**Lantern-style barber pole lamp for shop walls**

**Who and why**
- Barbers want the turning stripes people look for, on a lamp that suits an old shopfront.
- The product is an ornate old-gold lantern, fixed to the wall, with a lit striped column turning inside.

**Volume and cost**
- 10,000 a year.
- Factory cost aim: €75, with tooling written off over three years.

**What the passer-by sees**
- Striped column at least 100 mm across, with at least 140 mm of its height in view, through any ornament.
- Lit from within over the height in view.
- 20 to 45 turns a minute; the stripes always seem to climb.

**Size and mass**
- At most 550 mm high, 250 mm wide and 300 mm out from the wall.
- At most 3.5 kg, so that one fitter can hang it.

**Installation**
- Masonry wall, ordinary plugs and screws.
- Permanent 230 V, 50 Hz supply through a round 8 mm three-core house cable that comes out of the wall. The switch is indoors.
- At most 15 W in all.

**Loads**
- 100 N straight down at the lantern, its own weight included, without permanent bending.
- 50 N sideways along the wall at the lantern's highest point, without permanent bending.

**Duty and environment**
- Indoors or out, in rain: IP44.
- 12 hours a day, 300 days a year, for five years.

**Safety and service**
- EN 60598, with accessible metal earthed.
- Once it is mounted, no finger reaches a live or moving part.
- The lamp is a type sold in ordinary shops. It is changed with a screwdriver while the lantern stays on the wall.

## Design

**What the brief loads and wears**

Two loads size the structure: 100 N down at the lantern, and 50 N along the wall at its top. The duty is 12 × 300 × 5 = 18,000 hours. At 30 turns a minute that is 32 million turns, so the moving parts must be few and lightly loaded.

At 10,000 a year, dies pay. If a die costs €30,000, then over 30,000 lanterns each die saved is worth €1. The €75 aim therefore favours pieces that share a die.

**Six flat sides round a 110 mm drum**

A curved window would need a special moulding or bent glass, while flat panes are simply cut. With the panels' backs 74.5 mm from the axis, a square cage has its corners at 105 mm and a hexagon at 86 mm. The hexagon wraps the same drum with less bulk, and it repeats one panel six times.

The drum is 110 mm across and clears the fixed pieces by about 6 mm. The window runs from 169 to 328 mm above the lantern's lowest point. The eaves measure 220 mm over their ears. With the axis 160 mm from the wall, the front comes out to 261 mm.

**The lamp stands still, the drum turns**

If the lamp turned with the drum, it would need slip rings at mains voltage, which cost money and wear. If both came from below, the lamp's tube would have to pass through the drive, with a motor set aside and a gear pair. So the drum is driven from below and the lamp hangs from above on a hollow bolt, with its leads inside.

A built-in LED board can't be bought in a shop. An E27 holder takes a 6 W tubular lamp, 30 by 150 mm. On a flat plate its shining part would end at 273 mm, far below the window's top. The upper plate is therefore arched by 36 mm, which brings it to 309 mm.

**A drive that lets go upward**

A DC motor would need a power supply. A 4 W synchronous gearmotor runs straight from the mains at a steady 30 rpm, always clockwise from above, so a helix of the right hand climbs. Its shaft is 13 mm off the case's centre, and the motor plate's holes are offset to put the shaft on the axis.

A 3 mm spring pin crosses the shaft and pushes two dogs under the drum's wheel. The wheel only stands on a bushing, so the drum lifts straight off. At the top a guide wheel runs on the hollow bolt with 0.5 mm of play. A nut limits the lift to 1.5 mm, while pin and dogs overlap by 5 mm, so the drive can't jump out.

**A cage from few dies**

A one-piece cage would need side slides for every window. Instead, six panels are screwed between a bowl and a cornice. All are A380 die castings, which give ornament and structure in one shot. Roof and bowl are the same casting, drilled differently. One panel die without slides makes 60,000 panels a year; in return the panel needs a flat back as its parting and mitres that draw.

Die casting also suits the hollow arm, the open-backed backplate and the two large finials. The twelve small finials are zinc, which casts well round a thin core. All these castings are powder coated, with the threads masked.

Wheels and bushing are injection-moulded ABS. The drum is 0.5 mm white PET, die cut, rolled and welded. Plates and strap are blanked from galvanised strip, with holes well in from the edges.

**One arm below, two feet on the wall**

An arm at the top would hold the roof, which has to come off for the lamp. Arms at both ends would add a casting. One arm under the bowl leaves the roof free and hides the cable.

100 N at 160 mm is 16 Nm. The backplate hangs on two M5 studs at one level. If only the 22 mm high strap bore on the wall, the lever would be 11 mm and the pull 1,450 N. Two cast feet bear on the wall instead. The lower one is 63 mm below the studs, so it presses with 254 N and each stud pulls 127 N.

The strap is weakest across a slot, with the wall screw at the slot's inner end: 127 N × 23.25 mm / 24.75 mm³ = 119 MPa. The sideways push takes it to about 160, and the other plates' DX51D can bend at about 140, so the strap is of S250GD, which yields at 250 MPa or more.

The sideways push twists the arm. Near the hub that gives 50 N × 452 mm / (2 × 141 mm² × 2.35 mm) = 34 MPa of shear. Two keys on the arm's foot, 87.5 mm apart, take this into the backplate; the upper one carries 50 × 450.5 / 87.5 = 257 N.

**Rain out, earth through**

The roof's lip overhangs the cornice, and silicone beds the panes and fills the mitres. In the bowl's brim a dam stands 2 mm above the outer lip, so a full brim spills outward. Drains lie under the sills, in the bowl's neck, through the tail finial and at the backplate's lower tip.

Backplate, both plates and roof have earth wires. Toothed washers cut through the coat to bond the other castings in the cage and ten of the small finials, and the backplate's bare stud bosses earth the strap.

**What is bought**

Motor, lamp, holder, glass, M10 x 1 tubes, terminals, fuse, gland, spring pin and fasteners are standard items.

**Building it from the wall outward**

The gland and cable go into the backplate before the arm covers them. The bowl is clamped on the hub, then the motor plate goes in. Panels with bonded panes follow, then the cornice with the lamp's conduit. The drum drops onto its drive, and the light unit is lowered into it. The roof goes on last, under two finials that serve as nuts, each locked by a set screw. On site the strap is screwed to the wall and the lantern hangs on its studs.

**Check against the brief**

Three things this list calls for, a cord to hang the lantern by, an earth path for three finials and the drum's printed helix, aren't in the model that follows yet, and all hold up its release.

- **Size:** met, at 500 high, 220 wide and 261 mm out.
- **Mass:** estimated at 3 kg, to be weighed.
- **Stripes in view:** size met, 110 mm across and 159 mm high. The upper part is seen through tracery.
- **Light over that height:** to be tested. The tube stops 19 mm short of the window's top and bottom, so the drum is dimmer there.
- **Speed and direction:** speed met, 30 rpm, with the catch in the motor fixing the direction. The climb isn't shown until the drum's print is drawn, with a right-hand helix.
- **Power and supply:** met, 6 + 4 = 10 W at 230 V, with a terminal for the house cable. Hanging by one fitter is missed, as he has to support the lantern while wiring it. A steel cord from strap to backplate must carry it meanwhile; its fixings have to be worked out.
- **Plugs and screws:** to be tested in masonry. Two 4.8 × 38 mm screws go into ordinary plugs. At the slots' inner ends, the push along the wall puts 50 × 402 / 29.5 = 681 N across each; if the plugs give, the slots must move apart.
- **100 N down:** to be tested. Tipping puts 119 MPa in the strap with the wall screws at the slots' inner ends, and the push of the foam gasket behind the backplate comes on top. At 120 N, four times the weight, tipping alone gives 143 MPa, against 250 for the strap's S250GD.
- **50 N along the wall:** to be tested. With the wall screws at the slots' inner ends and the lantern's weight, the strap sees about 160 MPa; with the screws in mid-slot it sees about 123. DX51D would bend at about 140, while S250GD leaves 250 - 160 = 90 MPa for the gasket's push. The nipple under the bowl sees 50 × 430 / 10.3 = 2.1 kN, or 95 MPa before tightening; the hub nut's torque has to be worked out against the 235 MPa of its S235.
- **A pull away from the wall** is not in the brief and is a weak spot: 50 N at the top would put about 210 MPa in the strap; S250GD has only 40 MPa to spare, and the gasket's push takes some of that.
- **IP44 and EN 60598:** missed in earthing three finials, the rest to be tested. The drains are the places to watch. The coat would cut the finials off from earth, so the ten small ones on screws have toothed washers under the heads; for the top finial and the two on studs an earth path has to be worked out. Caulk along the wall would close the gap at the backplate's lower tip, so a 5 mm drain is drilled up through its underside, 6 mm clear of the wall.
- **Five years' running:** to be tested, above all the ABS guide wheel on its steel bolt.
- **Fingers:** to be tested. With the roof on, the largest opening is a 6 mm drain. The two finials that hold the roof would undo by hand, though, and then a finger would reach the turning drum, so an M2.5 set screw locks each of them, which slows the lamp change further. The set screws only tie the finials to their studs, so their grip and the threadlocker that holds the studs in the cornice have to be tested against a twist by hand.
- **Lamp change:** done on the wall, but missed with one screwdriver, and slow. The set screws are slotted and the upper plate's screws cross-recessed; the buyer must be asked whether two drivers will do, and if not, these screws must be changed for ones that a single driver fits. Whether ordinary shops stock the 30 by 150 mm E27 tube has to be checked. Two slotted set screws, two finials, the roof and its earth lead, a connector and two screws come first.
- **Cost:** not costed; pieces, assembly and tooling have to be added up against €75 before release. The shared roof and bowl die, the single panel die, the flat panes, the mains motor and the lack of slip rings serve it.

design.py (build123d, millimetres) builds the pieces and their assembly, and ends with product, the parts list, where each made piece names the folder of its shop programs. Its other words: bodies: what moves as one, the first standing still; joins: how the copies of a body hold; joints: a tree, each at 0 in the pose drawn; cables: drawn only; order: each copy with the way it comes from, and how far; show: about six seconds of the product at work; stands: false if it is held, hung or bolted down; mounted: what a wall, door or bench holds; in_place: wound, tied or threaded where it sits; carries: the load of its use; yearly: how many are made in a year; spec: the ratings, loads, sizes and flows of such a product. Part 1 of 2:

FILE: design.py
"""Lantern barber pole light: a lit drum turns in a six-sided die-cast cage on a wall arm."""
from functools import cache
from math import cos, radians, sin, tan

from build123d import *


# In an outline, a third number is the rise of the arc that ends at that point. Hexagons are sized from the axis to a flat.
WALL = 2.5  # castings
CORNERS = range(0, 360, 60)
PITCH = {2.5: 0.45, 3: 0.5, 4: 0.7, 6: 1, 10: 1}  # M10 x 1 is the lamp-tube thread
CLEAR = {3: 3.4, 4: 4.5, 5: 5.5, 6: 6.6, 10: 10.5, 12: 12.5}
LOCK = {3: (6, 0.6), 4: (8, 0.8), 10: (18, 1.5)}  # toothed washers as tightened: outside, thickness
M3_DEEP, M4_DEEP, STUD_DEEP = 7, 8.2, 5.8  # blind threads

# Levels
HUB_FOOT, HUB_TOP, HUB_SEAT, SEAL_T = 29, 68, 69.5, 1
FILM = 0.08  # powder coat under the finials
DOME_H, LIP_H, COVE_H, ROOF_Z = 75, 7, 17, 360.5
BOWL_Z = HUB_SEAT + DOME_H
SILL_Z, CORNICE_Z = BOWL_Z + LIP_H, ROOF_Z - LIP_H
POST_FOOT, POST_TOP = SILL_Z + COVE_H, CORNICE_Z - COVE_H

# Roof and bowl
BRIM, LIP_W, FINIAL_R = 96, 3.5, 95
STUD_CORNERS, LOOSE_HOLE = (0, 180), 4  # two of the roof's finials are nuts on studs, the others are screwed to it
FIXED_CORNERS = [a for a in CORNERS if a not in STUD_CORNERS]
EAR, EAR_GROWTH = (91, 7, 8.5), (1.05, 0.3, 0.45)  # tip radius, half widths at tip and root, at the posts; growth with the hexagon
DOME_R, DOME_SINK, RIB, RIB_GROUP, RIB_TURN = 67, 4, 4.7, 30, 2  # the last three in degrees
DOME_RING = [(0, -1), (73.8, -1), (73.8, 0), (72.9, 1, -0.25), (69.5, 10, 1), (0, 10.5)]
DOME_NECK = [(0, 58), (15.2, 58), (12.5, DOME_H - 0.6), (11.9, DOME_H), (0, DOME_H)]
NECK_FLOOR = 69
DOME_ROOM = [(0, -WALL), (71.5, -WALL), (70.3, -1), (67.5, 7.7, 0.8), (63.3, 9), (13, 59.3, 10.2), (11.6, 61.5), (10.9, NECK_FLOOR), (0, NECK_FLOOR)]
BOSS_D, BOSS_R, DECK_Z = 7.5, 67, 148  # bosses under the motor plate
LUG_X, LUG_N, LUG_H = 9, 66, 9.5  # bosses under the panels' lugs, off centre so that a driver passes the crests
DAM = [(76, -1), (76.2, -LIP_H - 2), (77.8, -LIP_H - 2), (78, -1)]  # higher than the lip, so that a full brim spills outward
BRIM_DRAIN, BRIM_DRAIN_R = 6, 89  # one under the foot of each sill
NECK_DRAIN, NECK_DRAIN_R, NECK_DRAIN_L = 4, 14, 4.5  # level with the neck's floor, toward the wall; the hub nut baffles them

# Cove of sill and cornice: flat, height from the lip's edge
COVE = [(91.3, 0), (82.5, 6), (78, COVE_H)]
SPIGOT, SPIGOT_ROOM = WALL - LIP_H, 89
COVE_ROOM = [(88.7, -2), (79.8, 4.6), (74.8, COVE_H - WALL)]
BAND, BAND_H = 71, 8
BRIDGE_R, BRIDGE_Z = 84, 349  # bosses under the upper plate
CREST_N, CREST_SEAT, CREST_POCKET = 71.5, 13, 9  # screws go down through the cornice into lugs behind the crests
CONDUIT_R, CONDUIT_TURN, CONDUIT_L = 70, 60, 190  # tube for the lamp's cable, behind a rear post
CONDUIT_BOSS = (15, 11, 6)  # width, height, reach into the band's corner

# Panel: across from its middle, height
BACK, POST_N, POST_R, SHAFT_R, MULLION_R, SEAM = 74.5, 73, 6.3, 5, 4, 0.25
SPRING_Z, CREST_Z, LEAN = 274, 333, 33
GREAT_ARCH = [(40.5, SPRING_Z - 1), (27, 306.5), (-4, 322.2)]
LANCET, LANCET_X = [(1.8, SPRING_Z - 1), (8, 288.5), (21, 300.5)], 19.5
SCROLLS = [  # thickness, whether it ends in a bud, path
    (2.3, False, [(0, 322.5), (2.5, 326), (6, 326.5), (10, 323.5)]),
    (2.9, True, [(9.5, 329.5), (10.5, 323), (14, 318.5), (20, 317.8), (25, 320.5), (26, 325.5), (22.5, 328.5), (19.5, 326)]),
    (2.6, False, [(32, 301.5), (35.5, 304.5), (35.5, 309), (31.5, 314), (27.5, 320), (27, 327), (30, 330.5), (34, 329.5), (39, 323)]),
    (2.2, True, [(31.3, 314.2), (34.5, 318.5), (34.5, 322.5), (32, 324.5)])]
CALYX = [(0, -7), (3.6, -6), (4.2, -3.2, 0.6), (4.8, 2.2, 1.5), (8, 8, -0.3), (0, 10)]
LEAVES = [(0, 16.5, 3.2), (27, 13.5, 2.4), (54, 12, 2.4)]  # angle, length, tip radius
LEAF_N, LEAF_Z = COVE[-1][0] + 0.4, POST_TOP - 0.1
CREST_TOP, CREST_LUG_T = POST_TOP - 0.5, 5.2  # the lug behind the crest bears the cornice, posts and leaves stand clear
SILL_BEAD, SILL_BEAD_AT = (1.1, 75), (0, 0.2 - COVE[-1][0], POST_FOOT - 1.2)  # radius and length
PENDANT, PENDANT_AT = [(0, -8), (7, 0.5), (3.5, 5.5), (-3.5, 5.5), (-7, 0.5)], (0, -81.3, POST_FOOT - 7)
LUG_W, LUG_T, LUG_END, SILL_FOOT = 11, 3, 61.5, SILL_Z + SPIGOT + 0.2  # the lug bears, the sill's foot stands clear
PANE_W, PANE_H, PANE_T, SILICONE, PANE_LAP = 81, 172, 2, 0.5, 3
LUG_Z = BOWL_Z + LUG_H
PANE_Z = LUG_Z + LUG_T + SILICONE

# Finials and hub: radius, height
SMALL_FINIAL = [(0, 0), (5.2, 0), (4.2, 3.8, 1), (4.2, 5.6, -0.3), (4, 9.2, 1.5), (3.6, 11), (2.2, 22), (2, 24.8, 0.9), (0, 29, 1.4)]
SMALL_BUD = [(3.2, 10), (5.7, 14.5), (4.6, 19), (2, 22.8)]
SMALL_CORE, SMALL_THREAD = [(0, 0), (1.2, 0), (0.9, 16.5), (0, 17)], 9.5
SET_SCREW, SET_SEAT = (2.5, 3), (0, -4.52, 2.1)  # locks a finial to its stud, so that no hand undoes the roof
TOP_FINIAL = [(0, 0), (12.5, 0), (12.5, 12), (7.8, 19.5, -0.4), (7.5, 25, 1.3), (7.3, 27.5, -0.2), (6, 39.5, 2.8), (6, 43), (2.6, 56),
              (2.1, 60.5, 1), (0, 64.4, 1.4)]
TOP_RING = [(11.5, 1.4), (15.3, 6), (14.3, 9.5), (11, 12.6)]
TOP_BUD = [(5, 42), (8.3, 46.5), (6.8, 52), (2.3, 57.2)]
TOP_CORE, TOP_THREAD = [(0, 0), (9.4, 0), (8.8, 9.5), (5, 18), (4.1, 27), (2.45, 29), (2, 48), (0, 49)], 42
TAIL_H = HUB_FOOT - FILM
TAIL = [(0, 0), (2.5, 0), (7.5, 0.7), (9.3, 5.5, 1.2), (6.4, 14, -0.3), (10.3, TAIL_H - 0.8, -0.6), (9.8, TAIL_H), (0, TAIL_H)]
TAIL_CORE = [(0, 0), (2.5, 0), (4.4, TAIL_H), (0, TAIL_H)]  # also the drain
HUB = [(0, HUB_FOOT), (10.8, HUB_FOOT), (10.3, 36.5, 2.6), (10.6, 61.5, -2.7), (11.3, HUB_TOP, 2.1), (10.6, HUB_TOP), (10.3, HUB_SEAT), (0, HUB_SEAT)]
HUB_CORE = [(0, HUB_FOOT), (4.45, HUB_FOOT), (2.2, 43), (1.4, 50), (4.45, HUB_SEAT), (0, HUB_SEAT)]
INDEX_R, INDEX_PEG, INDEX_HOLE = 8.2, (3.6, 2.5), (4.2, 3)  # a peg on the hub squares the bowl to the wall
NIPPLE_IN, HUB_THREAD, CENTRE_NIPPLE = 10, 11.6, 40

# Arm: y, underside, top, width
WALL_Y, RIM_Y, FACE_Y, STUD_X, STUD_Z = 160, 158, 141, 38, 98
ARM = [(FACE_Y, 46, 140, 27), (131, 48.5, 133, 25), (122, 49.5, 122.5, 23), (110, 49, 108, 20.5), (94, 47.5, 93, 18.5), (69, 45, 77, 16.5),
       (44, 42, 64.5, 14.8), (20, 39.2, 57, 13.5), (2, 37.5, 55, 12.8)]
CHANNEL = [(FACE_Y, 53, 133, 22), (131, 52.4, 127.5, 20), (122, 51.9, 117.5, 18.2), (110, 51.1, 103.5, 16), (94, 49.8, 89.3, 14),
           (69, 47.4, 74, 12), (44, 44.5, 61.3, 10.2), (20, 41.7, 54, 8.8), (-3.5, 39.5, 49.5, 7.4)]
ROOT = [(0, 41), (15.5, 56, 1), (17.5, 73, -0.4), (22.5, 116, 5.5), (12.5, 135, -0.6), (0, 144, 0.8)]  # half outline of its foot
ROOT_STEPS = [(0, 0), (0.6, 2.5), (13, 7)]  # inset, height from the backplate
ARM_SCREWS, ARM_THREAD, CHANNEL_TILT = [(-8, STUD_Z), (8, STUD_Z)], 10.6, 8
KEY, KEY_H, KEY_LEVELS, KEY_PLAY = (10, 5), 2.5, (49.5, 137), (0.6, 1)  # keys on its foot, in blind pockets of the backplate
GATE_LAND = (0, FACE_Y + KEY_H - 0.4, KEY_LEVELS[1])  # the upper key's end, square to the channel

# Backplate: half outline, and its steps as inset, height from the rim
SHIELD = [(0, 14.5), (28.5, 39, -1), (38, 59, -1.2), (38, 139.5, 16), (30, 163.5, -1.2), (0, 205, -0.5)]
STEPS = [(0, 0), (0.4, 7), (2, 9.5), (4.5, 10), (5, 12.5), (6.5, 13.5), (8.5, 14), (10, RIM_Y - FACE_Y)]
STEPS_ROOM = [(WALL, 0), (3, 6.5), (7, 10), (10.5, 13.9), (11.2, 14.3), (12.2, RIM_Y - FACE_Y - WALL)]
STUDS = [(-STUD_X, STUD_Z), (STUD_X, STUD_Z)]
GLAND_Z, CABLE_D = 77, 5  # a sheathed cable runs unbroken from an M12 gland through arm and nipple
SUPPLY_Z, FUSE_Z, BLOCK_BOSS_H, WALL_EARTH, WALL_EARTH_H = 118, 61, 7.5, (25, 126), 8.7  # terminals, fuse and earth screw
STRAP, STRAP_T, STUD_D, SLOT_X, SLOT_L = (94, 22, 7), 3, 5, 20, 16
GASKET_T, HOUSE_D, HOUSE_AT = 3, 8, (4, 160)  # foam between wall and rim, squeezed by a third, with a hole for the house cable
FOOT_D, FOOT_LEVELS = 9, (35, 176)  # two feet bear on the wall through the gasket, and keep the lantern from rocking on its studs
WEEP_Z = 21  # the gasket ends above the backplate's tip, where water runs out between rim and wall
WALL_DRAIN, WALL_DRAIN_AT = (5, 10), (0, 151.5, 13)  # drilled up through the tip, where caulk along the wall won't close it

# Drum and drive
DRUM_R = 55
DRUM_T, DRUM_H, WHEEL_Z, FLANGE_T, RIM_R, RIM_H = 0.5, 182, 159, 1.5, 54.2, 11
WHEEL_HUB, BORE, SPOKE_T, DRUM_SCREW, DRUM_HOLE, PILOT = (7.5, 12), 10.5, 2.2, 6.5, 3.2, 2.3
DOG_AT, DRIVE_TURN = (16, -2.55), 45  # the rod pushes two dogs under the wheel's spokes
DOG = [((8, SPOKE_T), 0), ((7.7, 2), -6), ((7.4, 0.4), -7.5)]  # section and height: its tip is a gable, which slips past the rod
ROD_D, ROD_L, ROD_HOLE, ROD_H = 3, 40, 3.6, -4  # the hole in the bushing clears the free spring pin
BUSH_R, BUSH_FLANGE, BUSH_FOOT, BUSH_TIP = 9, 1.5, -7.5, 19  # its cone leads the wheel on
GUIDE_Z = WHEEL_Z + FLANGE_T + DRUM_H
GUIDE_T, GUIDE_SPIGOT, GUIDE_DISH, GUIDE_HUB, GUIDE_VENT, GUIDE_VENT_R = 2, 7, 44.3, (24, 36), 10, 26
GUIDE_FIN = [((44.5, 54, 1.8), 0.5), ((44.7, 53.9, 1.6), -6), ((45, 47.5, 1.3), -16)]  # radii, thickness, height: leads into the drum
SHEET, MOTOR_PLATE, UPPER_PLATE = 1.5, (146, 36, 16), (180, 20, 7)  # length, width, corner
ARCH_FOOT, ARCH_H, ARCH_ANGLE, BEND_R = 62, 36, 55, 1.5  # the upper plate lifts the lampholder into the roof
ARCH_TOP = ARCH_FOOT - ARCH_H / tan(radians(ARCH_ANGLE))
MOTOR_D, MOTOR_H, MOTOR_OFFSET, MOTOR_EARS, SHAFT_D, SHAFT_L = 50, 20, 13, 29, 7, 16  # synchronous gearmotor
MOTOR_SCREWS = [(-MOTOR_EARS, -MOTOR_OFFSET), (MOTOR_EARS, -MOTOR_OFFSET)]
EARTH_X, UPPER_EARTH_X, LUG_SHEET, BLOCK_X, PLUG_X, BLOCK_SEAT, FUSE = 52, -24, 0.8, -45, 19, 4, (30, 11, 13)
SUPPLY, BLOCK, PLUG = (3, 8, 17, 13), (2, 10, 20, 15), (3, 8, 30, 13)  # terminal blocks: ways, pitch, length, height
BOLT_L, BOLT_WALL, BOLT_THREADS, HOLDER_Z, HOLDER_IN, CORD_BUSH = 47, 1.5, (11, 22), 364, 10, 7
HOLDER_H, SOCKET, E27, LAMP_D, LAMP_L = 52, 26, 26.5, 30, 150  # E27 lampholder and tubular lamp

SUB = Mode.SUBTRACT
FRONT = Plane.XZ.offset(BACK)  # a panel's flat back; its die draws along -y


def polar(r, angle):
    return r * cos(radians(angle)), r * sin(radians(angle))


def facing_wall(x, y, z):
    return Location((x, y, z), (-90, 0, 0))


def facing_out(x, y, z):
    return Location((x, y, z), (90, 0, 0))


def flipped(x, y, z):
    return Location((x, y, z), (180, 0, 0))


# Places of holes, each in its own piece
LUG_BOSSES = [Rot(0, 0, a) * flipped(LUG_X, LUG_N, -LUG_H) for a in CORNERS]
BOWL_BOSSES = LUG_BOSSES + [flipped(x, 0, BOWL_Z - DECK_Z) for x in (-BOSS_R, BOSS_R)]
ROOF_EARTH = LUG_BOSSES[0]
ROOF_HOLES = [(LOOSE_HOLE if a in STUD_CORNERS else CLEAR[3], Pos(*polar(FINIAL_R, a))) for a in CORNERS]
BRIM_DRAINS = [Pos(*polar(BRIM_DRAIN_R, a + 30)) for a in CORNERS]
NECK_DRAINS = [Rot(0, 0, a) * facing_out(0, -NECK_DRAIN_R, NECK_FLOOR + 0.3 - NECK_DRAIN / 2) for a in (-30, 30)]
INDEX_SEAT = Pos(0, -INDEX_R, DOME_H)
STUD_BOSSES = [flipped(*polar(FINIAL_R, a), SPIGOT) for a in STUD_CORNERS]
BRIDGE_BOSSES = [flipped(x, 0, CORNICE_Z - BRIDGE_Z) for x in (-BRIDGE_R, BRIDGE_R)]
CREST_BOSSES = [Rot(0, 0, a) * flipped(0, -CREST_N, CREST_SEAT) for a in CORNERS]
CREST_POCKETS = [boss * Pos(0, 0, CREST_SEAT - COVE_H) for boss in CREST_BOSSES]
CONDUIT_SEAT = Rot(0, 0, -CONDUIT_TURN) * flipped(CONDUIT_R, 0, COVE_H + BAND_H - CONDUIT_BOSS[1])
LUG_HOLE, CREST_HOLE = Pos(LUG_X, -LUG_N, LUG_Z + LUG_T), Pos(0, -CREST_N, CREST_TOP)
HUB_ENDS = [Pos(0, 0, HUB_SEAT), flipped(0, 0, HUB_FOOT)]
ARM_HOLES = [facing_wall(x, FACE_Y, z) for x, z in ARM_SCREWS]
KEY_SEATS = [facing_wall(0, FACE_Y, z) for z in KEY_LEVELS]
WALL_BOSSES = [facing_wall(x, WALL_Y - STRAP_T, z) for x, z in STUDS]  # their ends are bare, and earth strap, studs and cap nuts
FEET = [facing_wall(0, WALL_Y, z) for z in FOOT_LEVELS]
FACE_HOLES = [(CLEAR[4], facing_wall(x, FACE_Y + WALL, z)) for x, z in ARM_SCREWS] + [(CLEAR[12], facing_wall(0, FACE_Y + WALL, GLAND_Z))]
SUPPLY_SEAT, FUSE_SEAT = BLOCK_BOSSES = [facing_wall(0, FACE_Y + WALL, z) for z in (SUPPLY_Z, FUSE_Z)]
EARTH_BOSS = facing_wall(WALL_EARTH[0], FACE_Y + WALL + WALL_EARTH_H, WALL_EARTH[1])
RIM_HOLES = [Rot(0, 0, a) * facing_out(0, -DRUM_R, DRUM_SCREW) for a in (0, 180)]
DRUM_ROW = DRUM_SCREW - FLANGE_T
MOTOR_PLATE_HOLES = [(2 * SHAFT_D, (0, 0)), *[(CLEAR[4], (x, 0)) for x in (-BOSS_R, BOSS_R, EARTH_X)],
                     *[(CLEAR[3], at) for at in (*MOTOR_SCREWS, (BLOCK_X, 0))]]
ARCH_HOLES = [(CLEAR[10], (0, 0)), (CLEAR[3], (PLUG_X, 0)), (CLEAR[4], (UPPER_EARTH_X, 0))]


def contour(points):
    """A face inside straights and arcs."""
    with BuildLine() as line:
        for a, b in zip(points, points[1:] + points[:1]):
            SagittaArc(a[:2], b[:2], -b[2]) if len(b) > 2 else Line(a[:2], b)
    return Face(line.wire())


def turned(outline):
    with BuildPart() as body:
        with BuildSketch(Plane.XZ):
            add(contour(outline))
        revolve(axis=Axis.Z)
    return body.part


def stack(section, rows, ruled=True, plane=Plane.XY):
    """A loft through section(size) at each height."""
    with BuildPart() as body:
        for size, height in rows:
            with BuildSketch(plane.offset(height)):
                add(section(size))
        loft(ruled=ruled)
    return body.part


def tube(outside, bore, length):
    return turned([(bore / 2, 0), (outside / 2, 0), (outside / 2, length), (bore / 2, length)])


def peg(d, length, draft=1.5):
    """A boss, d across at z = 0, that widens downward."""
    return turned([(0, -length), (d / 2 + length * tan(radians(draft)), -length), (d / 2, 0), (0, 0)])


def cored(d, depth):
    """The cast lead of a hole that is drilled to d, downward from z = 0."""
    return peg(d - 0.1, depth, -1.5)


def blind(d, depth):
    """A drilled hole with its point, downward from z = 0."""
    return turned([(0, -depth - 0.3 * d), (d / 2, -depth), (d / 2, 0), (0, 0)])


def drilled_depth(d, thread):
    return thread + 1.6 * PITCH[d]


def tapped(d, thread):
    """A tapped hole, downward from z = 0."""
    core, depth = (d - PITCH[d]) / 2, drilled_depth(d, thread)
    return turned([(0, -depth - 0.6 * core), (core, -depth), (core, -thread), (d / 2, -thread), (d / 2, 0), (0, 0)])


def eared(flat):
    """The lantern's plan: a hexagon with an ear at each corner."""
    tip, half, root = (size + rate * (flat - COVE[-1][0]) for size, rate in zip(EAR, EAR_GROWTH))
    foot = (flat - root / 2) / cos(radians(30))
    return contour([tuple(Vector(p).rotate(Axis.Z, a))[:2] for a in CORNERS for p in ((foot, -root), (tip, -half), (tip, half), (foot, root))])


def brim(flat):
    plan = eared(flat)
    return plan.fillet_2d(3, plan.vertices())


def hexagon(flat):
    return contour([polar(flat / cos(radians(30)), a) for a in CORNERS])


def oblong(size):
    return Face.make_rect(*size)


def reeded(angles, rise):
    """A round section with a reed from each angle to the next."""
    return lambda r: contour([(*polar(r, a), rise * r) for a in angles])


def shield(half, wide, tall):
    """A symmetric outline that shrinks toward the studs' level: an inset is a share of wide and of tall."""
    left = [(-a[0], a[1], b[2]) for a, b in zip(half, half[1:])][::-1]
    return lambda inset: contour([(x * (1 - inset / wide), STUD_Z + (z - STUD_Z) * (1 - inset / tall), rise) for x, z, rise in half[1:] + left])


@cache
def dome_casting():
    """Roof and bowl come from one die; z = 0 is the brim's outer face."""
    ribs = reeded([RIB_TURN + group + k * RIB for group in range(0, 360, RIB_GROUP) for k in range(4)], 0.026)
    meridian = [polar(DOME_R, a) for a in range(10, 80, 17)]
    with BuildPart() as room:
        add(stack(eared, [(BRIM - LIP_W, -LIP_H), (BRIM - LIP_W - 0.3, -WALL)]))
        add(turned(DOME_ROOM))
        with Locations(*BOWL_BOSSES):
            add(peg(BOSS_D, 28), mode=SUB)
    with BuildPart() as dome:
        add(stack(brim, [(BRIM, -LIP_H), (BRIM - 0.2, -0.7), (BRIM - 0.9, 0)]))
        add(turned(DOME_RING))
        add(stack(ribs, [(r, z - DOME_SINK) for r, z in meridian], ruled=False))
        add(turned(DOME_NECK))
        add(room.part, mode=SUB)
        add(turned(DAM))
        with Locations(*LUG_BOSSES):
            add(peg(BOSS_D, LUG_H - LIP_H))
        with Locations(*BOWL_BOSSES):
            add(cored(4 - PITCH[4], M4_DEEP - 0.7), mode=SUB)
    return dome.part


def make_roof():
    with BuildPart() as roof:
        add(dome_casting())
        for d, place in ROOF_HOLES:
            with Locations(place):
                Hole(d / 2)
        Hole(CLEAR[6] / 2)
        with Locations(ROOF_EARTH):
            add(tapped(4, M4_DEEP), mode=SUB)
    return roof.part


def make_bowl():
    with BuildPart() as bowl:
        add(dome_casting())
        with PolarLocations(FINIAL_R, 6):
            Hole(CLEAR[3] / 2)
        Hole(CLEAR[10] / 2)
        with Locations(*BRIM_DRAINS):
            Hole(BRIM_DRAIN / 2)
        with Locations(*NECK_DRAINS):
            add(blind(NECK_DRAIN, NECK_DRAIN_L), mode=SUB)
        with Locations(INDEX_SEAT):
            add(blind(*INDEX_HOLE), mode=SUB)
        with Locations(*BOWL_BOSSES):
            add(tapped(4, M4_DEEP), mode=SUB)
    return bowl.part

@cache
def cove():
    with BuildPart() as body:
        add(stack(eared, [(COVE[0][0] + 0.2, SPIGOT), COVE[0]]))
        add(stack(eared, COVE, ruled=False))
    return body.part


@cache
def cove_room():
    with BuildPart() as body:
        add(stack(eared, [(SPIGOT_ROOM, SPIGOT), COVE_ROOM[0]]))
        add(stack(eared, COVE_ROOM, ruled=False))
        add(stack(eared, [COVE_ROOM[-1], (LUG_END, COVE_ROOM[-1][1] + 0.8)]))
    return body.part


def band_bore():
    return stack(hexagon, [(BAND - WALL + 0.1, COVE_H - 4), (BAND - WALL - 0.1, COVE_H + BAND_H)])


def crest_pocket():
    return peg(CREST_POCKET, BAND_H, 2)

def make_cornice(drilled=True):
    """Upside down, as it shares the sill's cove."""
    with BuildPart() as room:
        add(cove_room())
        add(band_bore())
        with Locations(*STUD_BOSSES):
            add(peg(BOSS_D - 1, 18), mode=SUB)
        with Locations(*BRIDGE_BOSSES):
            add(peg(BOSS_D, 13), mode=SUB)
        with Locations(*CREST_BOSSES):
            add(peg(CREST_POCKET + 4, COVE_H + BAND_H - CREST_SEAT, 2), mode=SUB)
        with BuildSketch(Plane(CONDUIT_SEAT * Pos(CONDUIT_BOSS[2] / 2, 0))):
            SlotCenterToCenter(CONDUIT_BOSS[2], CONDUIT_BOSS[0])
        extrude(amount=-CONDUIT_BOSS[1], taper=-2, mode=SUB)
    with BuildPart() as cornice:
        add(cove())
        add(stack(hexagon, [(BAND + 0.05, COVE_H), (BAND - 0.07, COVE_H + BAND_H)]))
        add(room.part, mode=SUB)
        with Locations(*BRIDGE_BOSSES):
            add(cored(4 - PITCH[4], M4_DEEP - 0.7), mode=SUB)
        with Locations(CONDUIT_SEAT):
            add(cored(10 - PITCH[10], CONDUIT_BOSS[1]), mode=SUB)
        with Locations(*CREST_POCKETS):
            add(crest_pocket(), mode=SUB)
            add(peg(BOSS_D - 1, POST_TOP - CREST_TOP, -10))  # bears on the lug
        if drilled:
            with Locations(*STUD_BOSSES):
                add(tapped(3, STUD_DEEP), mode=SUB)
            with Locations(*BRIDGE_BOSSES):
                add(tapped(4, M4_DEEP), mode=SUB)
            with Locations(*CREST_BOSSES):
                Hole(LOOSE_HOLE / 2)
            with Locations(CONDUIT_SEAT):
                Hole(10 / 2)
    return cornice.part


def bar(path, width, thick):
    """A rounded bar of the tracery."""
    with BuildPart() as body:
        with BuildLine(FRONT.offset(-0.5)) as line:
            ThreePointArc(*path) if len(path) == 3 else Spline(*path)
        with BuildSketch(Plane(line.line @ 0, x_dir=(0, -1, 0), z_dir=line.line % 0)):
            Ellipse(thick + 0.5, width / 2)
        sweep(path=line.line)
    return body.part


def column(r):
    """A reeded shaft with its base and its collar of three beads."""
    b = r + 0.3
    with BuildPart() as body:
        add(stack(reeded(range(0, 360, 30), 0.1), [(r - 0.2, POST_FOOT), (r - 0.2, SPRING_Z - 6)]))
        with Locations((0, 0, SPRING_Z)):
            add(turned([(0, -14), (b, -13), (b, -10.4, 0.9), (b, -6.4), (b, -3.8, 0.9), (b, -2.6), (b, 0, 0.9), (0, 1)]))
        with Locations((0, 0, POST_FOOT)):
            add(turned([(0, -2), (b + 0.4, -1.5), (b + 0.2, 1.6, 1), (b, 4.2, 0.7), (0, 5.2)]))
    return body.part


def behind_crest():
    """The room that the cornice takes, behind the crest's leaves."""
    with BuildPart() as body:
        with BuildSketch(Plane.YZ):
            add(contour([(1 - BACK, CREST_TOP), (1 - BACK, LEAF_Z + 20), (-LEAF_N - 20 * tan(radians(LEAN)), LEAF_Z + 20), (-LEAF_N, LEAF_Z),
                         (-BACK - 0.3, CREST_TOP)]))
        extrude(amount=16, both=True)
    return body.part


def crest():
    with BuildPart() as body:
        with Locations((0, 0.3 - BACK, CREST_Z)):
            add(turned(CALYX))
        for angle, length, r in LEAVES:
            with Locations(*[Pos(0, -LEAF_N, LEAF_Z) * Rot(LEAN, 0, 0) * Pos(0, 0.3, 0.5) * Rot(0, side, 0) for side in {angle, -angle}]):
                add(turned([(0, 0), (1.6, 0), (r, length - 1.6 * r), (0, length, 0.3 * r)]))
        add(behind_crest(), mode=SUB)
    return body.part


def sill():
    """The solid cove, with a bead along its top and the sunk pendant under the mullion."""
    drop = lambda k: contour([(k * x, k * y) for x, y in PENDANT])
    with BuildPart() as body:
        with Locations((0, 0, SILL_Z)):
            add(cove())
            add(stack(eared, [COVE[-1], (BACK - 1, COVE_H + 0.6)]))
        with Locations(SILL_BEAD_AT):
            Cylinder(*SILL_BEAD, rotation=(0, 90, 0))
        with Locations(Location(PENDANT_AT, (65, 0, 0))):
            add(stack(drop, [(1.35, -1.5), (0.9, 2.2)]))
            add(stack(drop, [(0.45, 1.2), (0.72, 2.3)]), mode=SUB)
        split(bisect_by=Plane.XY.offset(SILL_FOOT))
    return body.part


@cache
def relief():
    """A panel's front, before its back and its mitres are cut."""
    with BuildPart() as lancet:
        add(bar(LANCET, 3.2, 2.7))
        split(bisect_by=Plane.YZ.offset(LANCET_X), keep=Keep.BOTTOM)
        mirror(about=Plane.YZ.offset(LANCET_X))
    with BuildPart() as body:
        with Locations((POST_N * tan(radians(30)), -POST_N)):
            add(column(POST_R))
            add(turned([(0, SPRING_Z - 2), (SHAFT_R, SPRING_Z - 2), (SHAFT_R, CREST_TOP - 3), (SHAFT_R + 0.6, CREST_TOP - 0.3, 1.1), (0, CREST_TOP + 0.1)]))
        add(bar(GREAT_ARCH, 3.8, 3.3))
        add(lancet.part)
        for thick, bud, path in SCROLLS:
            add(bar(path, 2.4, thick))
            if bud:
                with Locations(facing_out(path[-1][0], 1 - BACK, path[-1][1])):
                    add(turned([(0, 0), (1.7, 0), (1.45, thick + 0.3), (0.8, thick + 1.1), (0, thick + 1.3)]))
        split(bisect_by=Plane.YZ)
        mirror(about=Plane.YZ)
        with Locations((0, 0.8 - BACK)):
            add(column(MULLION_R))
        add(crest())
        add(sill())
    return body.part


def mitred(back, front, low, high, seam=0):
    """A slab of one side of the hexagon."""
    plan = contour([(side * (n * tan(radians(30)) - seam), -n) for side, n in ((1, back), (-1, back), (-1, front), (1, front))])
    return Pos(0, 0, low) * Solid.extrude(plan, (0, 0, high - low))


def panel_sector():
    """What lies in front of a panel's back and between its mitres."""
    return mitred(BACK, 2 * BACK, 0, NECK_TOP, SEAM)


def make_panel(drilled=True):
    lug_section = lambda g: Pos(LUG_X, LUG_Z + LUG_T / 2) * oblong((LUG_W + 6 * g, LUG_T + 2 * g))
    crest_section = lambda g: Pos(0, CREST_TOP - (CREST_LUG_T - g / 10) / 2) * oblong((CREST_POCKET - 2 - g, CREST_LUG_T - g / 10))
    with BuildPart() as lug:
        add(stack(lug_section, [(-0.05, LUG_END), (0.25, SPIGOT_ROOM - 1)], plane=Plane.XZ))
    with BuildPart() as room:
        with Locations((0, 0, SILL_Z)):
            add(cove_room())
        add(lug.part, mode=SUB)
    with BuildPart() as panel:
        add(relief())
        add(panel_sector(), mode=Mode.INTERSECT)
        add(room.part, mode=SUB)
        add(lug.part.split(FRONT, Keep.BOTTOM))
        add(stack(crest_section, [(2.2, CREST_N - 3.2), (0, BACK)], plane=Plane.XZ))
        if drilled:
            with Locations(CREST_HOLE):
                Hole(3 / 2, CREST_LUG_T + 1)
            with Locations(LUG_HOLE):
                Cylinder(CLEAR[4] / 2, 3 * LUG_T, mode=SUB)
    return panel.part


def finial(outline, buds, core, thread):
    """thread: place, size and depth, or None as cast."""
    reeds = reeded([22.5 + a for a in range(0, 360, 45)], 0.15)  # eight shallow reeds, which two die halves can draw
    with BuildPart() as body:
        add(turned(outline))
        for rows in buds:
            add(stack(reeds, rows, ruled=False))
        add(turned(core), mode=SUB)
        if thread:
            with Locations(thread[0]):
                add(tapped(*thread[1:]), mode=SUB)
    return body.part


SMALL_TAP, TOP_TAP, TAIL_TAP = (flipped(0, 0, 0), 3, SMALL_THREAD), (flipped(0, 0, 0), 6, TOP_THREAD), (Pos(0, 0, TAIL_H), 10, HUB_THREAD)


def make_small_finial(drilled=True):
    return finial(SMALL_FINIAL, [SMALL_BUD], SMALL_CORE, SMALL_TAP if drilled else None)


def make_nut_finial(drilled=True):
    """A small finial that serves as a nut, with a set screw's hole across its foot."""
    with BuildPart() as body:
        add(make_small_finial(drilled))
        if drilled:
            with Locations(facing_out(*SET_SEAT) * Pos(0, 0, 1.5)):
                add(tapped(SET_SCREW[0], SET_SCREW[1] + 2), mode=SUB)
    return body.part


def make_top_finial(drilled=True):
    return finial(TOP_FINIAL, [TOP_RING, TOP_BUD], TOP_CORE, TOP_TAP if drilled else None)


def make_tail_finial(drilled=True):
    return finial(TAIL, [], TAIL_CORE, TAIL_TAP if drilled else None)


def arm_loft(rows, ruled):
    with BuildPart() as body:
        for y, low, high, width in rows:
            with BuildSketch(Plane.XZ.offset(-y)), Locations((0, (low + high) / 2)):
                SlotOverall(high - low, width, rotation=90)
        loft(ruled=ruled)
    return body.part


@cache
def channel():
    """The arm's hollow, which takes the cable; it draws along the arm's sloping underside."""
    with BuildPart() as room:
        add(arm_loft(CHANNEL, ruled=True))
        for x, z in ARM_SCREWS:  # ribs on the side walls take the screws
            with BuildSketch(Plane(facing_out(1.5 * x, FACE_Y + 2, z + 0.7) * Rot(CHANNEL_TILT, 0, 0))):
                SlotCenterToCenter(abs(x), BOSS_D)
            extrude(amount=70, taper=-1.5, mode=SUB)
    return room.part


def key(wider, taller, high):
    """A key of the arm's foot, or its pocket; its top and bottom slope more than the channel does."""
    def section(z):
        plan = oblong((KEY[0] + wider - 0.07 * z, KEY[1] + taller - 0.36 * z))
        return plan.fillet_2d(1.5, plan.vertices())

    return stack(section, [(z, z) for z in (0, high)])


@cache
def solid_arm():
    with BuildPart() as arm:
        add(arm_loft(ARM, ruled=False))
        add(stack(shield(ROOT, 26, 130), ROOT_STEPS, plane=Plane.XZ.offset(-FACE_Y)))
        add(turned(HUB))
        with Locations((0, INDEX_R, HUB_SEAT)):
            add(turned([(0, 0), (INDEX_PEG[0] / 2, 0), (INDEX_PEG[0] / 2 - 0.45, INDEX_PEG[1]), (0, INDEX_PEG[1])]))
        with Locations(*KEY_SEATS):
            add(key(0, 0, KEY_H))
        split(bisect_by=Plane(GATE_LAND, z_dir=(0, *polar(1, CHANNEL_TILT))), keep=Keep.BOTTOM)
    return arm.part


def make_arm():
    with BuildPart() as arm:
        add(solid_arm())
        add(channel(), mode=SUB)
        Hole((10 - PITCH[10]) / 2)
        with Locations(*HUB_ENDS):
            add(tapped(10, HUB_THREAD), mode=SUB)
        with Locations(*ARM_HOLES):
            add(tapped(4, ARM_THREAD), mode=SUB)
    return arm.part


def plate_outline(inset):
    return shield(SHIELD, 54, 75)(inset)


def make_backplate(drilled=True):
    at_wall = Plane.XZ.offset(-RIM_Y)
    with BuildPart() as room:
        add(stack(plate_outline, STEPS_ROOM, plane=at_wall))
        with Locations(*WALL_BOSSES):
            add(peg(BOSS_D + 1.5, RIM_Y - FACE_Y), mode=SUB)
        with Locations(EARTH_BOSS):
            add(peg(BOSS_D + 0.5, RIM_Y - FACE_Y), mode=SUB)
        with Locations(*KEY_SEATS):
            add(key(2 * WALL, 2 * WALL + 2, KEY_H + WALL), mode=SUB)
    with BuildPart() as plate:
        add(stack(plate_outline, STEPS, plane=at_wall))
        add(room.part, mode=SUB)
        with Locations(*FEET):
            add(peg(FOOT_D, WALL_Y - FACE_Y - 1))
            add(cored(FOOT_D - 4, WALL_Y - FACE_Y - WALL), mode=SUB)
        with Locations(*WALL_BOSSES):
            add(cored(STUD_D, 12), mode=SUB)
        with Locations(EARTH_BOSS):
            add(cored(4 - PITCH[4], M4_DEEP - 0.7), mode=SUB)
        with Locations(*KEY_SEATS):
            add(key(*KEY_PLAY, KEY_H + 0.4), mode=SUB)
        with Locations(*[seat * Pos(0, 0, -WALL) for seat in BLOCK_BOSSES]):  # they stand inside the arm
            add(peg(BOSS_D - 0.5, BLOCK_BOSS_H, -2))
        if drilled:
            with Locations(EARTH_BOSS):
                add(tapped(4, M4_DEEP), mode=SUB)
            with Locations(*BLOCK_BOSSES):
                add(tapped(3, M3_DEEP), mode=SUB)
            with Locations(flipped(*WALL_DRAIN_AT)):
                add(blind(*WALL_DRAIN), mode=SUB)
            for d, place in FACE_HOLES + [(CLEAR[5], boss) for boss in WALL_BOSSES]:
                with Locations(place):
                    Hole(d / 2)
    return plate.part


def make_wall_gasket():
    """Its window fits round the strap, which bears on the wall itself."""
    with BuildPart() as gasket:
        with BuildSketch():
            add(plate_outline(0.6))
            with Locations((0, STUD_Z)):
                RectangleRounded(*STRAP, mode=SUB)
            with Locations(HOUSE_AT):
                Circle(HOUSE_D / 2, mode=SUB)
            with Locations(*[(0, z) for z in FOOT_LEVELS]):
                Circle(FOOT_D / 2, mode=SUB)
        extrude(amount=GASKET_T)
        split(bisect_by=Plane.XZ.offset(-WEEP_Z), keep=Keep.BOTTOM)
    return gasket.part


STRAP_HOLES = [(STUD_D, (x, 0)) for x, _ in STUDS]  # for M5 clinch studs


def pierced_plate(size, thick, holes, slots=()):
    with BuildPart() as plate:
        with BuildSketch():
            RectangleRounded(*size)
            for d, at in holes:
                with Locations(at):
                    Circle(d / 2, mode=SUB)
            for x in slots:
                with Locations((x, 0)):
                    SlotOverall(SLOT_L, CLEAR[5], mode=SUB)
        extrude(amount=thick)
    return plate.part


def make_wall_strap():
    return pierced_plate(STRAP, STRAP_T, STRAP_HOLES, (-SLOT_X, SLOT_X))


def make_motor_plate():
    return pierced_plate(MOTOR_PLATE, SHEET, MOTOR_PLATE_HOLES)


def make_upper_plate():
    """An arched strap; z = 0 is under its feet."""
    half = [(ARCH_TOP, ARCH_H), (ARCH_FOOT, 0), (UPPER_PLATE[0] / 2 + 1, 0)]
    with BuildPart() as plate:
        with BuildSketch(Plane.XZ.shift_origin((0, 0, SHEET / 2))):
            with BuildLine():
                FilletPolyline(*[(-x, z) for x, z in half[::-1]], *half, radius=BEND_R + SHEET / 2)
            trace(line_width=SHEET)
        extrude(amount=UPPER_PLATE[1], both=True)
        add(pierced_plate(UPPER_PLATE, ARCH_H + 2 * SHEET, ARCH_HOLES + [(CLEAR[4], (x, 0)) for x in (-BRIDGE_R, BRIDGE_R)]), mode=Mode.INTERSECT)
    return plate.part


def make_hollow_bolt():
    """M10 x 1 at both ends; the guide wheel runs on the plain middle."""
    return tube(10, 10 - 2 * BOLT_WALL, BOLT_L)


def make_drum():
    """The black helix is printed on the sheet, and is left off."""
    with BuildPart() as drum:
        add(tube(2 * DRUM_R, 2 * (DRUM_R - DRUM_T), DRUM_H))
        with Locations(facing_wall(0, 0, DRUM_ROW)):
            Cylinder(DRUM_HOLE / 2, 3 * DRUM_R, mode=SUB)
    return drum.part


def wheel_bore():
    """Chamfered at its mouth."""
    return turned([(0, 0), (BORE / 2 + 1.1, 0), (BORE / 2 + 0.1, 1.5), (BORE / 2, WHEEL_HUB[1]), (0, WHEEL_HUB[1])])

def make_wheel(drilled=True):
    """Carries and drives the drum; z = 0 is its lower face."""
    r, high = WHEEL_HUB
    with BuildPart() as wheel:
        add(turned([(RIM_R - 2.2, 0), (DRUM_R + 1, 0), (DRUM_R + 0.95, FLANGE_T), (RIM_R, FLANGE_T), (RIM_R - 0.1, RIM_H), (RIM_R - 2, RIM_H)]))
        add(turned([(0, 0), (r + 0.2, 0), (r, high), (0, high)]))
        with BuildSketch(), PolarLocations(0, 4, DRIVE_TURN), Locations((RIM_R - 25, DOG_AT[1])):
            Rectangle(48, SPOKE_T)  # spokes
        extrude(amount=RIM_H - 3, taper=1)
        with BuildSketch(), PolarLocations(RIM_R - 3.9, 2, 90):
            Rectangle(6.2, 6.2)  # screw pads
        extrude(amount=RIM_H - 0.5, taper=1)
        with PolarLocations(0, 2, DRIVE_TURN), Locations(DOG_AT):
            add(stack(oblong, DOG))
        add(wheel_bore(), mode=SUB)
        if drilled:
            with Locations(*RIM_HOLES):
                Hole(PILOT / 2, 9)
    return wheel.part

def guide_room():
    low, high = GUIDE_HUB
    return turned([(0, -GUIDE_SPIGOT), (RIM_R - GUIDE_T + 0.2, -GUIDE_SPIGOT), (RIM_R - GUIDE_T, 0), (GUIDE_DISH, 0), (WHEEL_HUB[0], high - 2.6),
                   (WHEEL_HUB[0] - 0.2, low), (BORE / 2 + 0.1, low), (BORE / 2, high), (0, high)])


def make_guide_wheel():
    """Dished over the lampholder. It only lies in the drum's top, at z = 0, and lifts out with the lamp."""
    fin = lambda size: Pos((size[0] + size[1]) / 2, 0) * oblong((size[1] - size[0], size[2]))
    with BuildPart() as wheel:
        add(turned([(0, -GUIDE_SPIGOT), (RIM_R - 1, -GUIDE_SPIGOT), (RIM_R - 0.1, 2 - GUIDE_SPIGOT), (RIM_R, 0), (DRUM_R + 1, 0),
                    (DRUM_R + 0.95, GUIDE_T), (GUIDE_DISH + 0.8, GUIDE_T), (WHEEL_HUB[0] + 0.2, GUIDE_HUB[1]), (0, GUIDE_HUB[1])]))
        add(guide_room(), mode=SUB)
        with PolarLocations(0, 6):
            add(stack(fin, GUIDE_FIN))
        with PolarLocations(GUIDE_VENT_R, 6):
            Hole(GUIDE_VENT / 2)
    return wheel.part


def bushing_bore():
    """Its step rests on the end of the motor's shaft."""
    step = DECK_Z + SHAFT_L - WHEEL_Z
    return turned([(0, BUSH_FOOT), (SHAFT_D / 2 + 0.17, BUSH_FOOT), (SHAFT_D / 2 + 0.05, step), (2.2, step), (1.4, BUSH_TIP - 6), (0, BUSH_TIP - 5)])


def make_bushing(drilled=True):
    """z = 0 is the face that carries the wheel."""
    with BuildPart() as bushing:
        add(turned([(0, BUSH_FOOT), (6.3, BUSH_FOOT), (6.5, -BUSH_FLANGE), (BUSH_R, -BUSH_FLANGE), (BUSH_R - 0.05, 0), (BORE / 2 - 0.05, 0),
                    (BORE / 2 - 0.2, WHEEL_HUB[1] - 1), (1.2, BUSH_TIP), (0, BUSH_TIP)]))
        add(bushing_bore(), mode=SUB)
        if drilled:
            with Locations((0, 0, ROD_H)):
                Cylinder(ROD_HOLE / 2, ROD_L, rotation=(0, 90, 0), mode=SUB)
    return bushing.part


# Bought parts
HEADS = {2.9: (5.5, 2.4), 3: (5.6, 2.4), 4: (8, 3.1), 4.8: (9.1, 4), 6: (12, 4.6)}
SMALL_NUT, EARTH_NUT, CAP_NUT = (3, 5.5, 4), (4, 7, 3.2), (5, 8, 4)  # thread, across flats, height
TUBE_NUT, HUB_NUT, GLAND_NUT = (10, 16, 5), (10, 14, 10), (12, 17, 5)


@cache
def make_screw(d, length):
    head, high = HEADS[d]
    with BuildPart() as screw:
        add(turned([(0, -length), (0.4 * d, -length), (d / 2, 0.1 * d - length), (d / 2, 0), (head / 2, 0), (head / 2, 0.45 * high),
                    (0.3 * head, high, 0.1 * high), (0, high)]))
        with Locations((0, 0, high)), PolarLocations(0, 2, 0, 180):
            Box(0.5 * head, 0.2 * d, high, mode=SUB)
    return screw.part


@cache
def make_nut(d, flats, high, capped=False):
    with BuildPart() as nut:
        with BuildSketch():
            RegularPolygon(flats / 2, 6, major_radius=False)
            Circle(d / 2, mode=SUB)
        extrude(amount=high)
        if capped:
            add(turned([(2.5, 4), (3.8, 4), (3.8, 6.2), (0, 10, 1.1), (0, 7.5), (2.5, 6.5)]))
    return nut.part


def make_stud(d, low, high):
    return turned([(0, low), (0.4 * d, low), (d / 2, low + 0.1 * d), (d / 2, high - 0.1 * d), (0.4 * d, high), (0, high)])


def make_set_screw():
    """Its slotted end is at z = 0."""
    d, length = SET_SCREW
    with BuildPart() as screw:
        add(make_stud(d, -length, 0))
        Box(2 * d, 0.4, 1.8, mode=SUB)
    return screw.part


@cache
def make_toothed_washer(d):
    outside, thick = LOCK[d]
    with BuildPart() as washer:
        add(tube(outside, CLEAR[d], thick))
        with PolarLocations(outside / 2, 10):
            Box(0.16 * outside, 0.1 * outside, 3 * thick, mode=SUB)
    return washer.part


def make_earth_lug():
    with BuildPart() as lug:
        add(tube(8, 4.3, LUG_SHEET))
        with Locations((0, -7.5, LUG_SHEET / 2)):
            Box(3.5, 9, LUG_SHEET)
    return lug.part


def make_motor():
    """z = 0 is the mounting face, with the shaft on the axis."""
    with BuildPart() as motor:
        with BuildSketch():
            with Locations((0, -MOTOR_OFFSET)):
                SlotCenterToCenter(2 * MOTOR_EARS, 9)
            with Locations(*MOTOR_SCREWS):
                Circle(CLEAR[3] / 2, mode=SUB)
        extrude(amount=-1)
        with Locations((0, -MOTOR_OFFSET, -MOTOR_H / 2)):
            Cylinder(MOTOR_D / 2, MOTOR_H)
        Cylinder(SHAFT_D - 1, 6)
        Cylinder(SHAFT_D / 2 + 0.05, SHAFT_L, mode=SUB)
    return motor.part


def make_motor_shaft():
    with BuildPart() as shaft:
        add(make_stud(SHAFT_D, 0.05 - SHAFT_L / 2, SHAFT_L))
        with Locations((0, 0, WHEEL_Z + ROD_H - DECK_Z)):
            Cylinder(ROD_D / 2, ROD_L, rotation=(0, 90, 0), mode=SUB)
    return shaft.part


def make_lampholder():
    """E27 socket below, M10 x 1 entry at z = 0."""
    floor = SOCKET - HOLDER_H
    return turned([(5, 0), (8, 0), (8, -5), (19, -17, -3), (19, -HOLDER_H), (E27 / 2, -HOLDER_H), (E27 / 2, floor), (0, floor), (0, -18), (5, -18)])


def make_lamp():
    """A tube with an E27 cap, whose foot is at z = 0."""
    r = LAMP_D / 2
    return turned([(0, 0), (5, 0), (E27 / 2, -6), (E27 / 2, -SOCKET - 1), (r, -SOCKET - 3), (r, r - LAMP_L), (0, -LAMP_L, -0.29 * r)])


def make_terminal_block(ways, pitch, long, high):
    """The wires enter along y; its screw stands between the first two ways."""
    with BuildPart() as block:
        with Locations((-pitch, 0)):
            Box(ways * pitch, long, high, align=(Align.MIN, Align.CENTER, Align.MIN))
        with Locations((0, 0, high)):
            CounterBoreHole(CLEAR[3] / 2, 3.1, high - BLOCK_SEAT)
            with Locations(((ways / 2 - 1) * pitch, 0)), GridLocations(pitch, long - 8, ways, 2):
                Hole(2, 3)
    return block.part


def make_fuse_holder():
    """Its screw lies under the fuse and the clip-on cover, which are not drawn"""
    with BuildPart() as holder:
        Box(*FUSE, align=(Align.CENTER, Align.CENTER, Align.MIN))
        with Locations((0, 0, FUSE[2])):
            CounterBoreHole(CLEAR[3] / 2, 3.1, FUSE[2] - BLOCK_SEAT)
    return holder.part


def make_gland():
    with BuildPart() as gland:
        add(make_nut(CABLE_D, 15, 3.5))
        add(turned([(CABLE_D / 2, -8), (6, -8), (6, 5.5), (8.4, 5.5), (8.4, 16), (6, 22, 0.6), (CABLE_D / 2, 22)]))
    return gland.part


def make_cord_bush():
    """Screws over a tube's end, which lies at z = 0."""
    return turned([(5, -CORD_BUSH), (6.5, -CORD_BUSH), (6.5, 2), (2.8, 2), (2.8, 0), (5, 0)])


def make_pane():
    with BuildPart() as pane, Locations((0, SILICONE - BACK, PANE_Z)):
        Box(PANE_W, PANE_T, PANE_H, align=(Align.CENTER, Align.MIN, Align.MIN))
    return pane.part


def make_sealant():
    """The bead that beds a pane on sill and posts, meets its neighbours behind the mitres, and closes the gap to the cornice's band."""
    top = PANE_Z + PANE_H
    with BuildPart() as bead:
        add(mitred(BACK - SILICONE - PANE_T, BACK, POST_FOOT - PANE_LAP, top))
        with Locations((0, -BACK, POST_FOOT)):
            Box(PANE_W - 2 * PANE_LAP, 3 * PANE_T, PANE_H, align=(Align.CENTER, Align.CENTER, Align.MIN), mode=SUB)
        add(mitred(BAND, BACK, top - SILICONE, top + 1))
        with Locations((0, -CREST_N, top + (1 - SILICONE) / 2)):
            Cylinder(CREST_POCKET / 2 + 0.2, 1 + SILICONE)  # in the band's pocket
        split(bisect_by=FRONT, keep=Keep.BOTTOM)
        add(make_pane(), mode=SUB)
    return bead.part


NECK_TOP, NECK_INSIDE = ROOF_Z + DOME_H, BOWL_Z - NECK_FLOOR
DECK_TOP, ARCH_Z = DECK_Z + SHEET, BRIDGE_Z + ARCH_H
NIPPLE_Z, BOLT_Z = HUB_SEAT - NIPPLE_IN, HOLDER_Z - HOLDER_IN
IN_CORNICE, ON_DRIVE = flipped(0, 0, CORNICE_Z), Rot(0, 0, DRIVE_TURN)
CONDUIT_TOP = IN_CORNICE * CONDUIT_SEAT * Pos(0, 0, CORD_BUSH)
CONDUIT_FOOT = CONDUIT_TOP * flipped(0, 0, -CONDUIT_L)
BLOCK_AT, PLUG_AT = flipped(BLOCK_X, 0, DECK_Z), Pos(PLUG_X, 0, ARCH_Z + SHEET)

# Seats of screws with toothed washers, which lock them and cut through the coat
CREST_SEATS = [Rot(0, 0, a) * Pos(0, -CREST_N, CORNICE_Z - CREST_SEAT) for a in CORNERS]
LUG_SEATS = [Rot(0, 0, a) * LUG_HOLE for a in CORNERS]
ARM_SEATS = [Pos(0, WALL) * place for place in ARM_HOLES]
PLATE_SEATS = [Pos(side * r, 0, z + SHEET) for r, z in ((BOSS_R, DECK_Z), (BRIDGE_R, BRIDGE_Z)) for side in (-1, 1)]
BOWL_FINIAL_SEATS = [Pos(*polar(FINIAL_R, a), BOWL_Z + WALL) for a in CORNERS]
ROOF_FINIAL_SEATS = [flipped(*polar(FINIAL_R, a), ROOF_Z - WALL) for a in FIXED_CORNERS]
ON_WASHER = {d: Pos(0, 0, thick) for d, (_, thick) in LOCK.items()}

# Earth points: motor plate, upper plate, backplate, roof
EARTH_SEATS = [flipped(EARTH_X, 0, DECK_Z), Pos(UPPER_EARTH_X, 0, ARCH_Z + SHEET), EARTH_BOSS * Rot(0, 0, 180), Pos(0, 0, ROOF_Z) * ROOF_EARTH * Rot(0, 0, -90)]
EARTH_LUGS = [seat * ON_WASHER[4] for seat in EARTH_SEATS]

if __name__ == "__main__":
    panel, pane, small = make_panel(), make_pane(), make_small_finial()
    assembly = Compound(children=[
        Location() * make_backplate(),  # Backplate-1
        Location() * make_arm(),  # Arm-1
        Location() * make_tail_finial(),  # Tail finial-1
        flipped(0, 0, BOWL_Z) * make_bowl(),  # Bowl-1
        *[Rot(0, 0, a) * panel for a in CORNERS],  # Panel
        *[Rot(0, 0, a) * pane for a in CORNERS],  # Pane
        *[Rot(0, 0, a) * make_sealant() for a in CORNERS],  # Sealant
        IN_CORNICE * make_cornice(),  # Cornice-1
        Pos(0, 0, ROOF_Z) * make_roof(),  # Roof-1
        Pos(0, 0, NECK_TOP + FILM) * make_top_finial(),  # Top finial-1
        *[Pos(*polar(FINIAL_R, a), ROOF_Z + FILM) * make_nut_finial() for a in STUD_CORNERS],  # Nut finial
        *[Pos(*polar(FINIAL_R, a), ROOF_Z + FILM) * facing_out(*SET_SEAT) * make_set_screw() for a in STUD_CORNERS],  # Set screw
        *[Pos(*polar(FINIAL_R, a), ROOF_Z + FILM) * small for a in FIXED_CORNERS],  # Small finial
        *[flipped(*polar(FINIAL_R, a), BOWL_Z - FILM) * small for a in CORNERS],  # Small finial
        facing_out(0, WALL_Y, STUD_Z) * make_wall_strap(),  # Wall strap-1
        facing_out(0, WALL_Y, 0) * make_wall_gasket(),  # Wall gasket-1
        Pos(0, 0, DECK_Z) * make_motor_plate(),  # Motor plate-1
        Pos(0, 0, DECK_Z) * make_motor(),  # Motor-1
        ON_DRIVE * Pos(0, 0, DECK_Z) * make_motor_shaft(),  # Motor shaft-1
        ON_DRIVE * Pos(0, 0, WHEEL_Z) * make_bushing(),  # Bushing-1
        ON_DRIVE * Pos(-ROD_L / 2, 0, WHEEL_Z + ROD_H) * Rot(0, 90, 0) * tube(ROD_D, 1.8, ROD_L),  # Drive rod-1
        Pos(0, 0, WHEEL_Z) * make_wheel(),  # Wheel-1
        Pos(0, 0, WHEEL_Z + FLANGE_T) * make_drum(),  # Drum-1
        *[Pos(0, 0, WHEEL_Z) * hole * make_screw(2.9, 6.5) for hole in RIM_HOLES],  # Drum screw
        Pos(0, 0, GUIDE_Z) * make_guide_wheel(),  # Guide wheel-1
        Pos(0, 0, BRIDGE_Z) * make_upper_plate(),  # Upper plate-1
        Pos(0, 0, BOLT_Z) * make_hollow_bolt(),  # Hollow bolt-1
        Pos(0, 0, HOLDER_Z) * make_lampholder(),  # Lampholder-1
        Pos(0, 0, HOLDER_Z - HOLDER_H + SOCKET) * make_lamp(),  # Lamp-1
        *[place * make_nut(*TUBE_NUT) for place in (flipped(0, 0, ARCH_Z), Pos(0, 0, ARCH_Z + SHEET) * ON_WASHER[10])],  # Tube nut
        Pos(0, 0, NECK_INSIDE) * ON_WASHER[10] * make_nut(*HUB_NUT),  # Hub nut-1
        Pos(0, 0, NIPPLE_Z) * tube(10, 7, CENTRE_NIPPLE),  # Centre nipple-1
        Pos(0, 0, HUB_FOOT - NIPPLE_IN) * tube(10, 7, 2 * NIPPLE_IN),  # Tail nipple-1
        CONDUIT_TOP * Pos(0, 0, -CONDUIT_L) * tube(10, 7, CONDUIT_L),  # Conduit-1
        *[end * make_cord_bush() for end in (Pos(0, 0, NIPPLE_Z + CENTRE_NIPPLE), Pos(0, 0, BOLT_Z + BOLT_L), CONDUIT_TOP, CONDUIT_FOOT)],  # Cord bush
        *[Pos(0, 0, z) * make_toothed_washer(10) for z in (NECK_INSIDE, ARCH_Z + SHEET)],  # Tube washer
        flipped(0, 0, ROOF_Z + NECK_FLOOR) * tube(11, 6.7, SEAL_T),  # Sealing washer-1
        flipped(0, 0, ROOF_Z + NECK_FLOOR - SEAL_T) * make_screw(6, 45),  # Finial screw-1
        *[Pos(*polar(FINIAL_R, a), ROOF_Z + SMALL_THREAD - 1) * make_stud(3, -16, 0) for a in STUD_CORNERS],  # Roof stud
        *[seat * ON_WASHER[3] * make_screw(3, 10) for seat in BOWL_FINIAL_SEATS],  # Long screw
        *[seat * ON_WASHER[3] * make_screw(3, 10) for seat in CREST_SEATS],  # Long screw
        *[seat * ON_WASHER[3] * make_screw(3, 10) for seat in ROOF_FINIAL_SEATS],  # Long screw
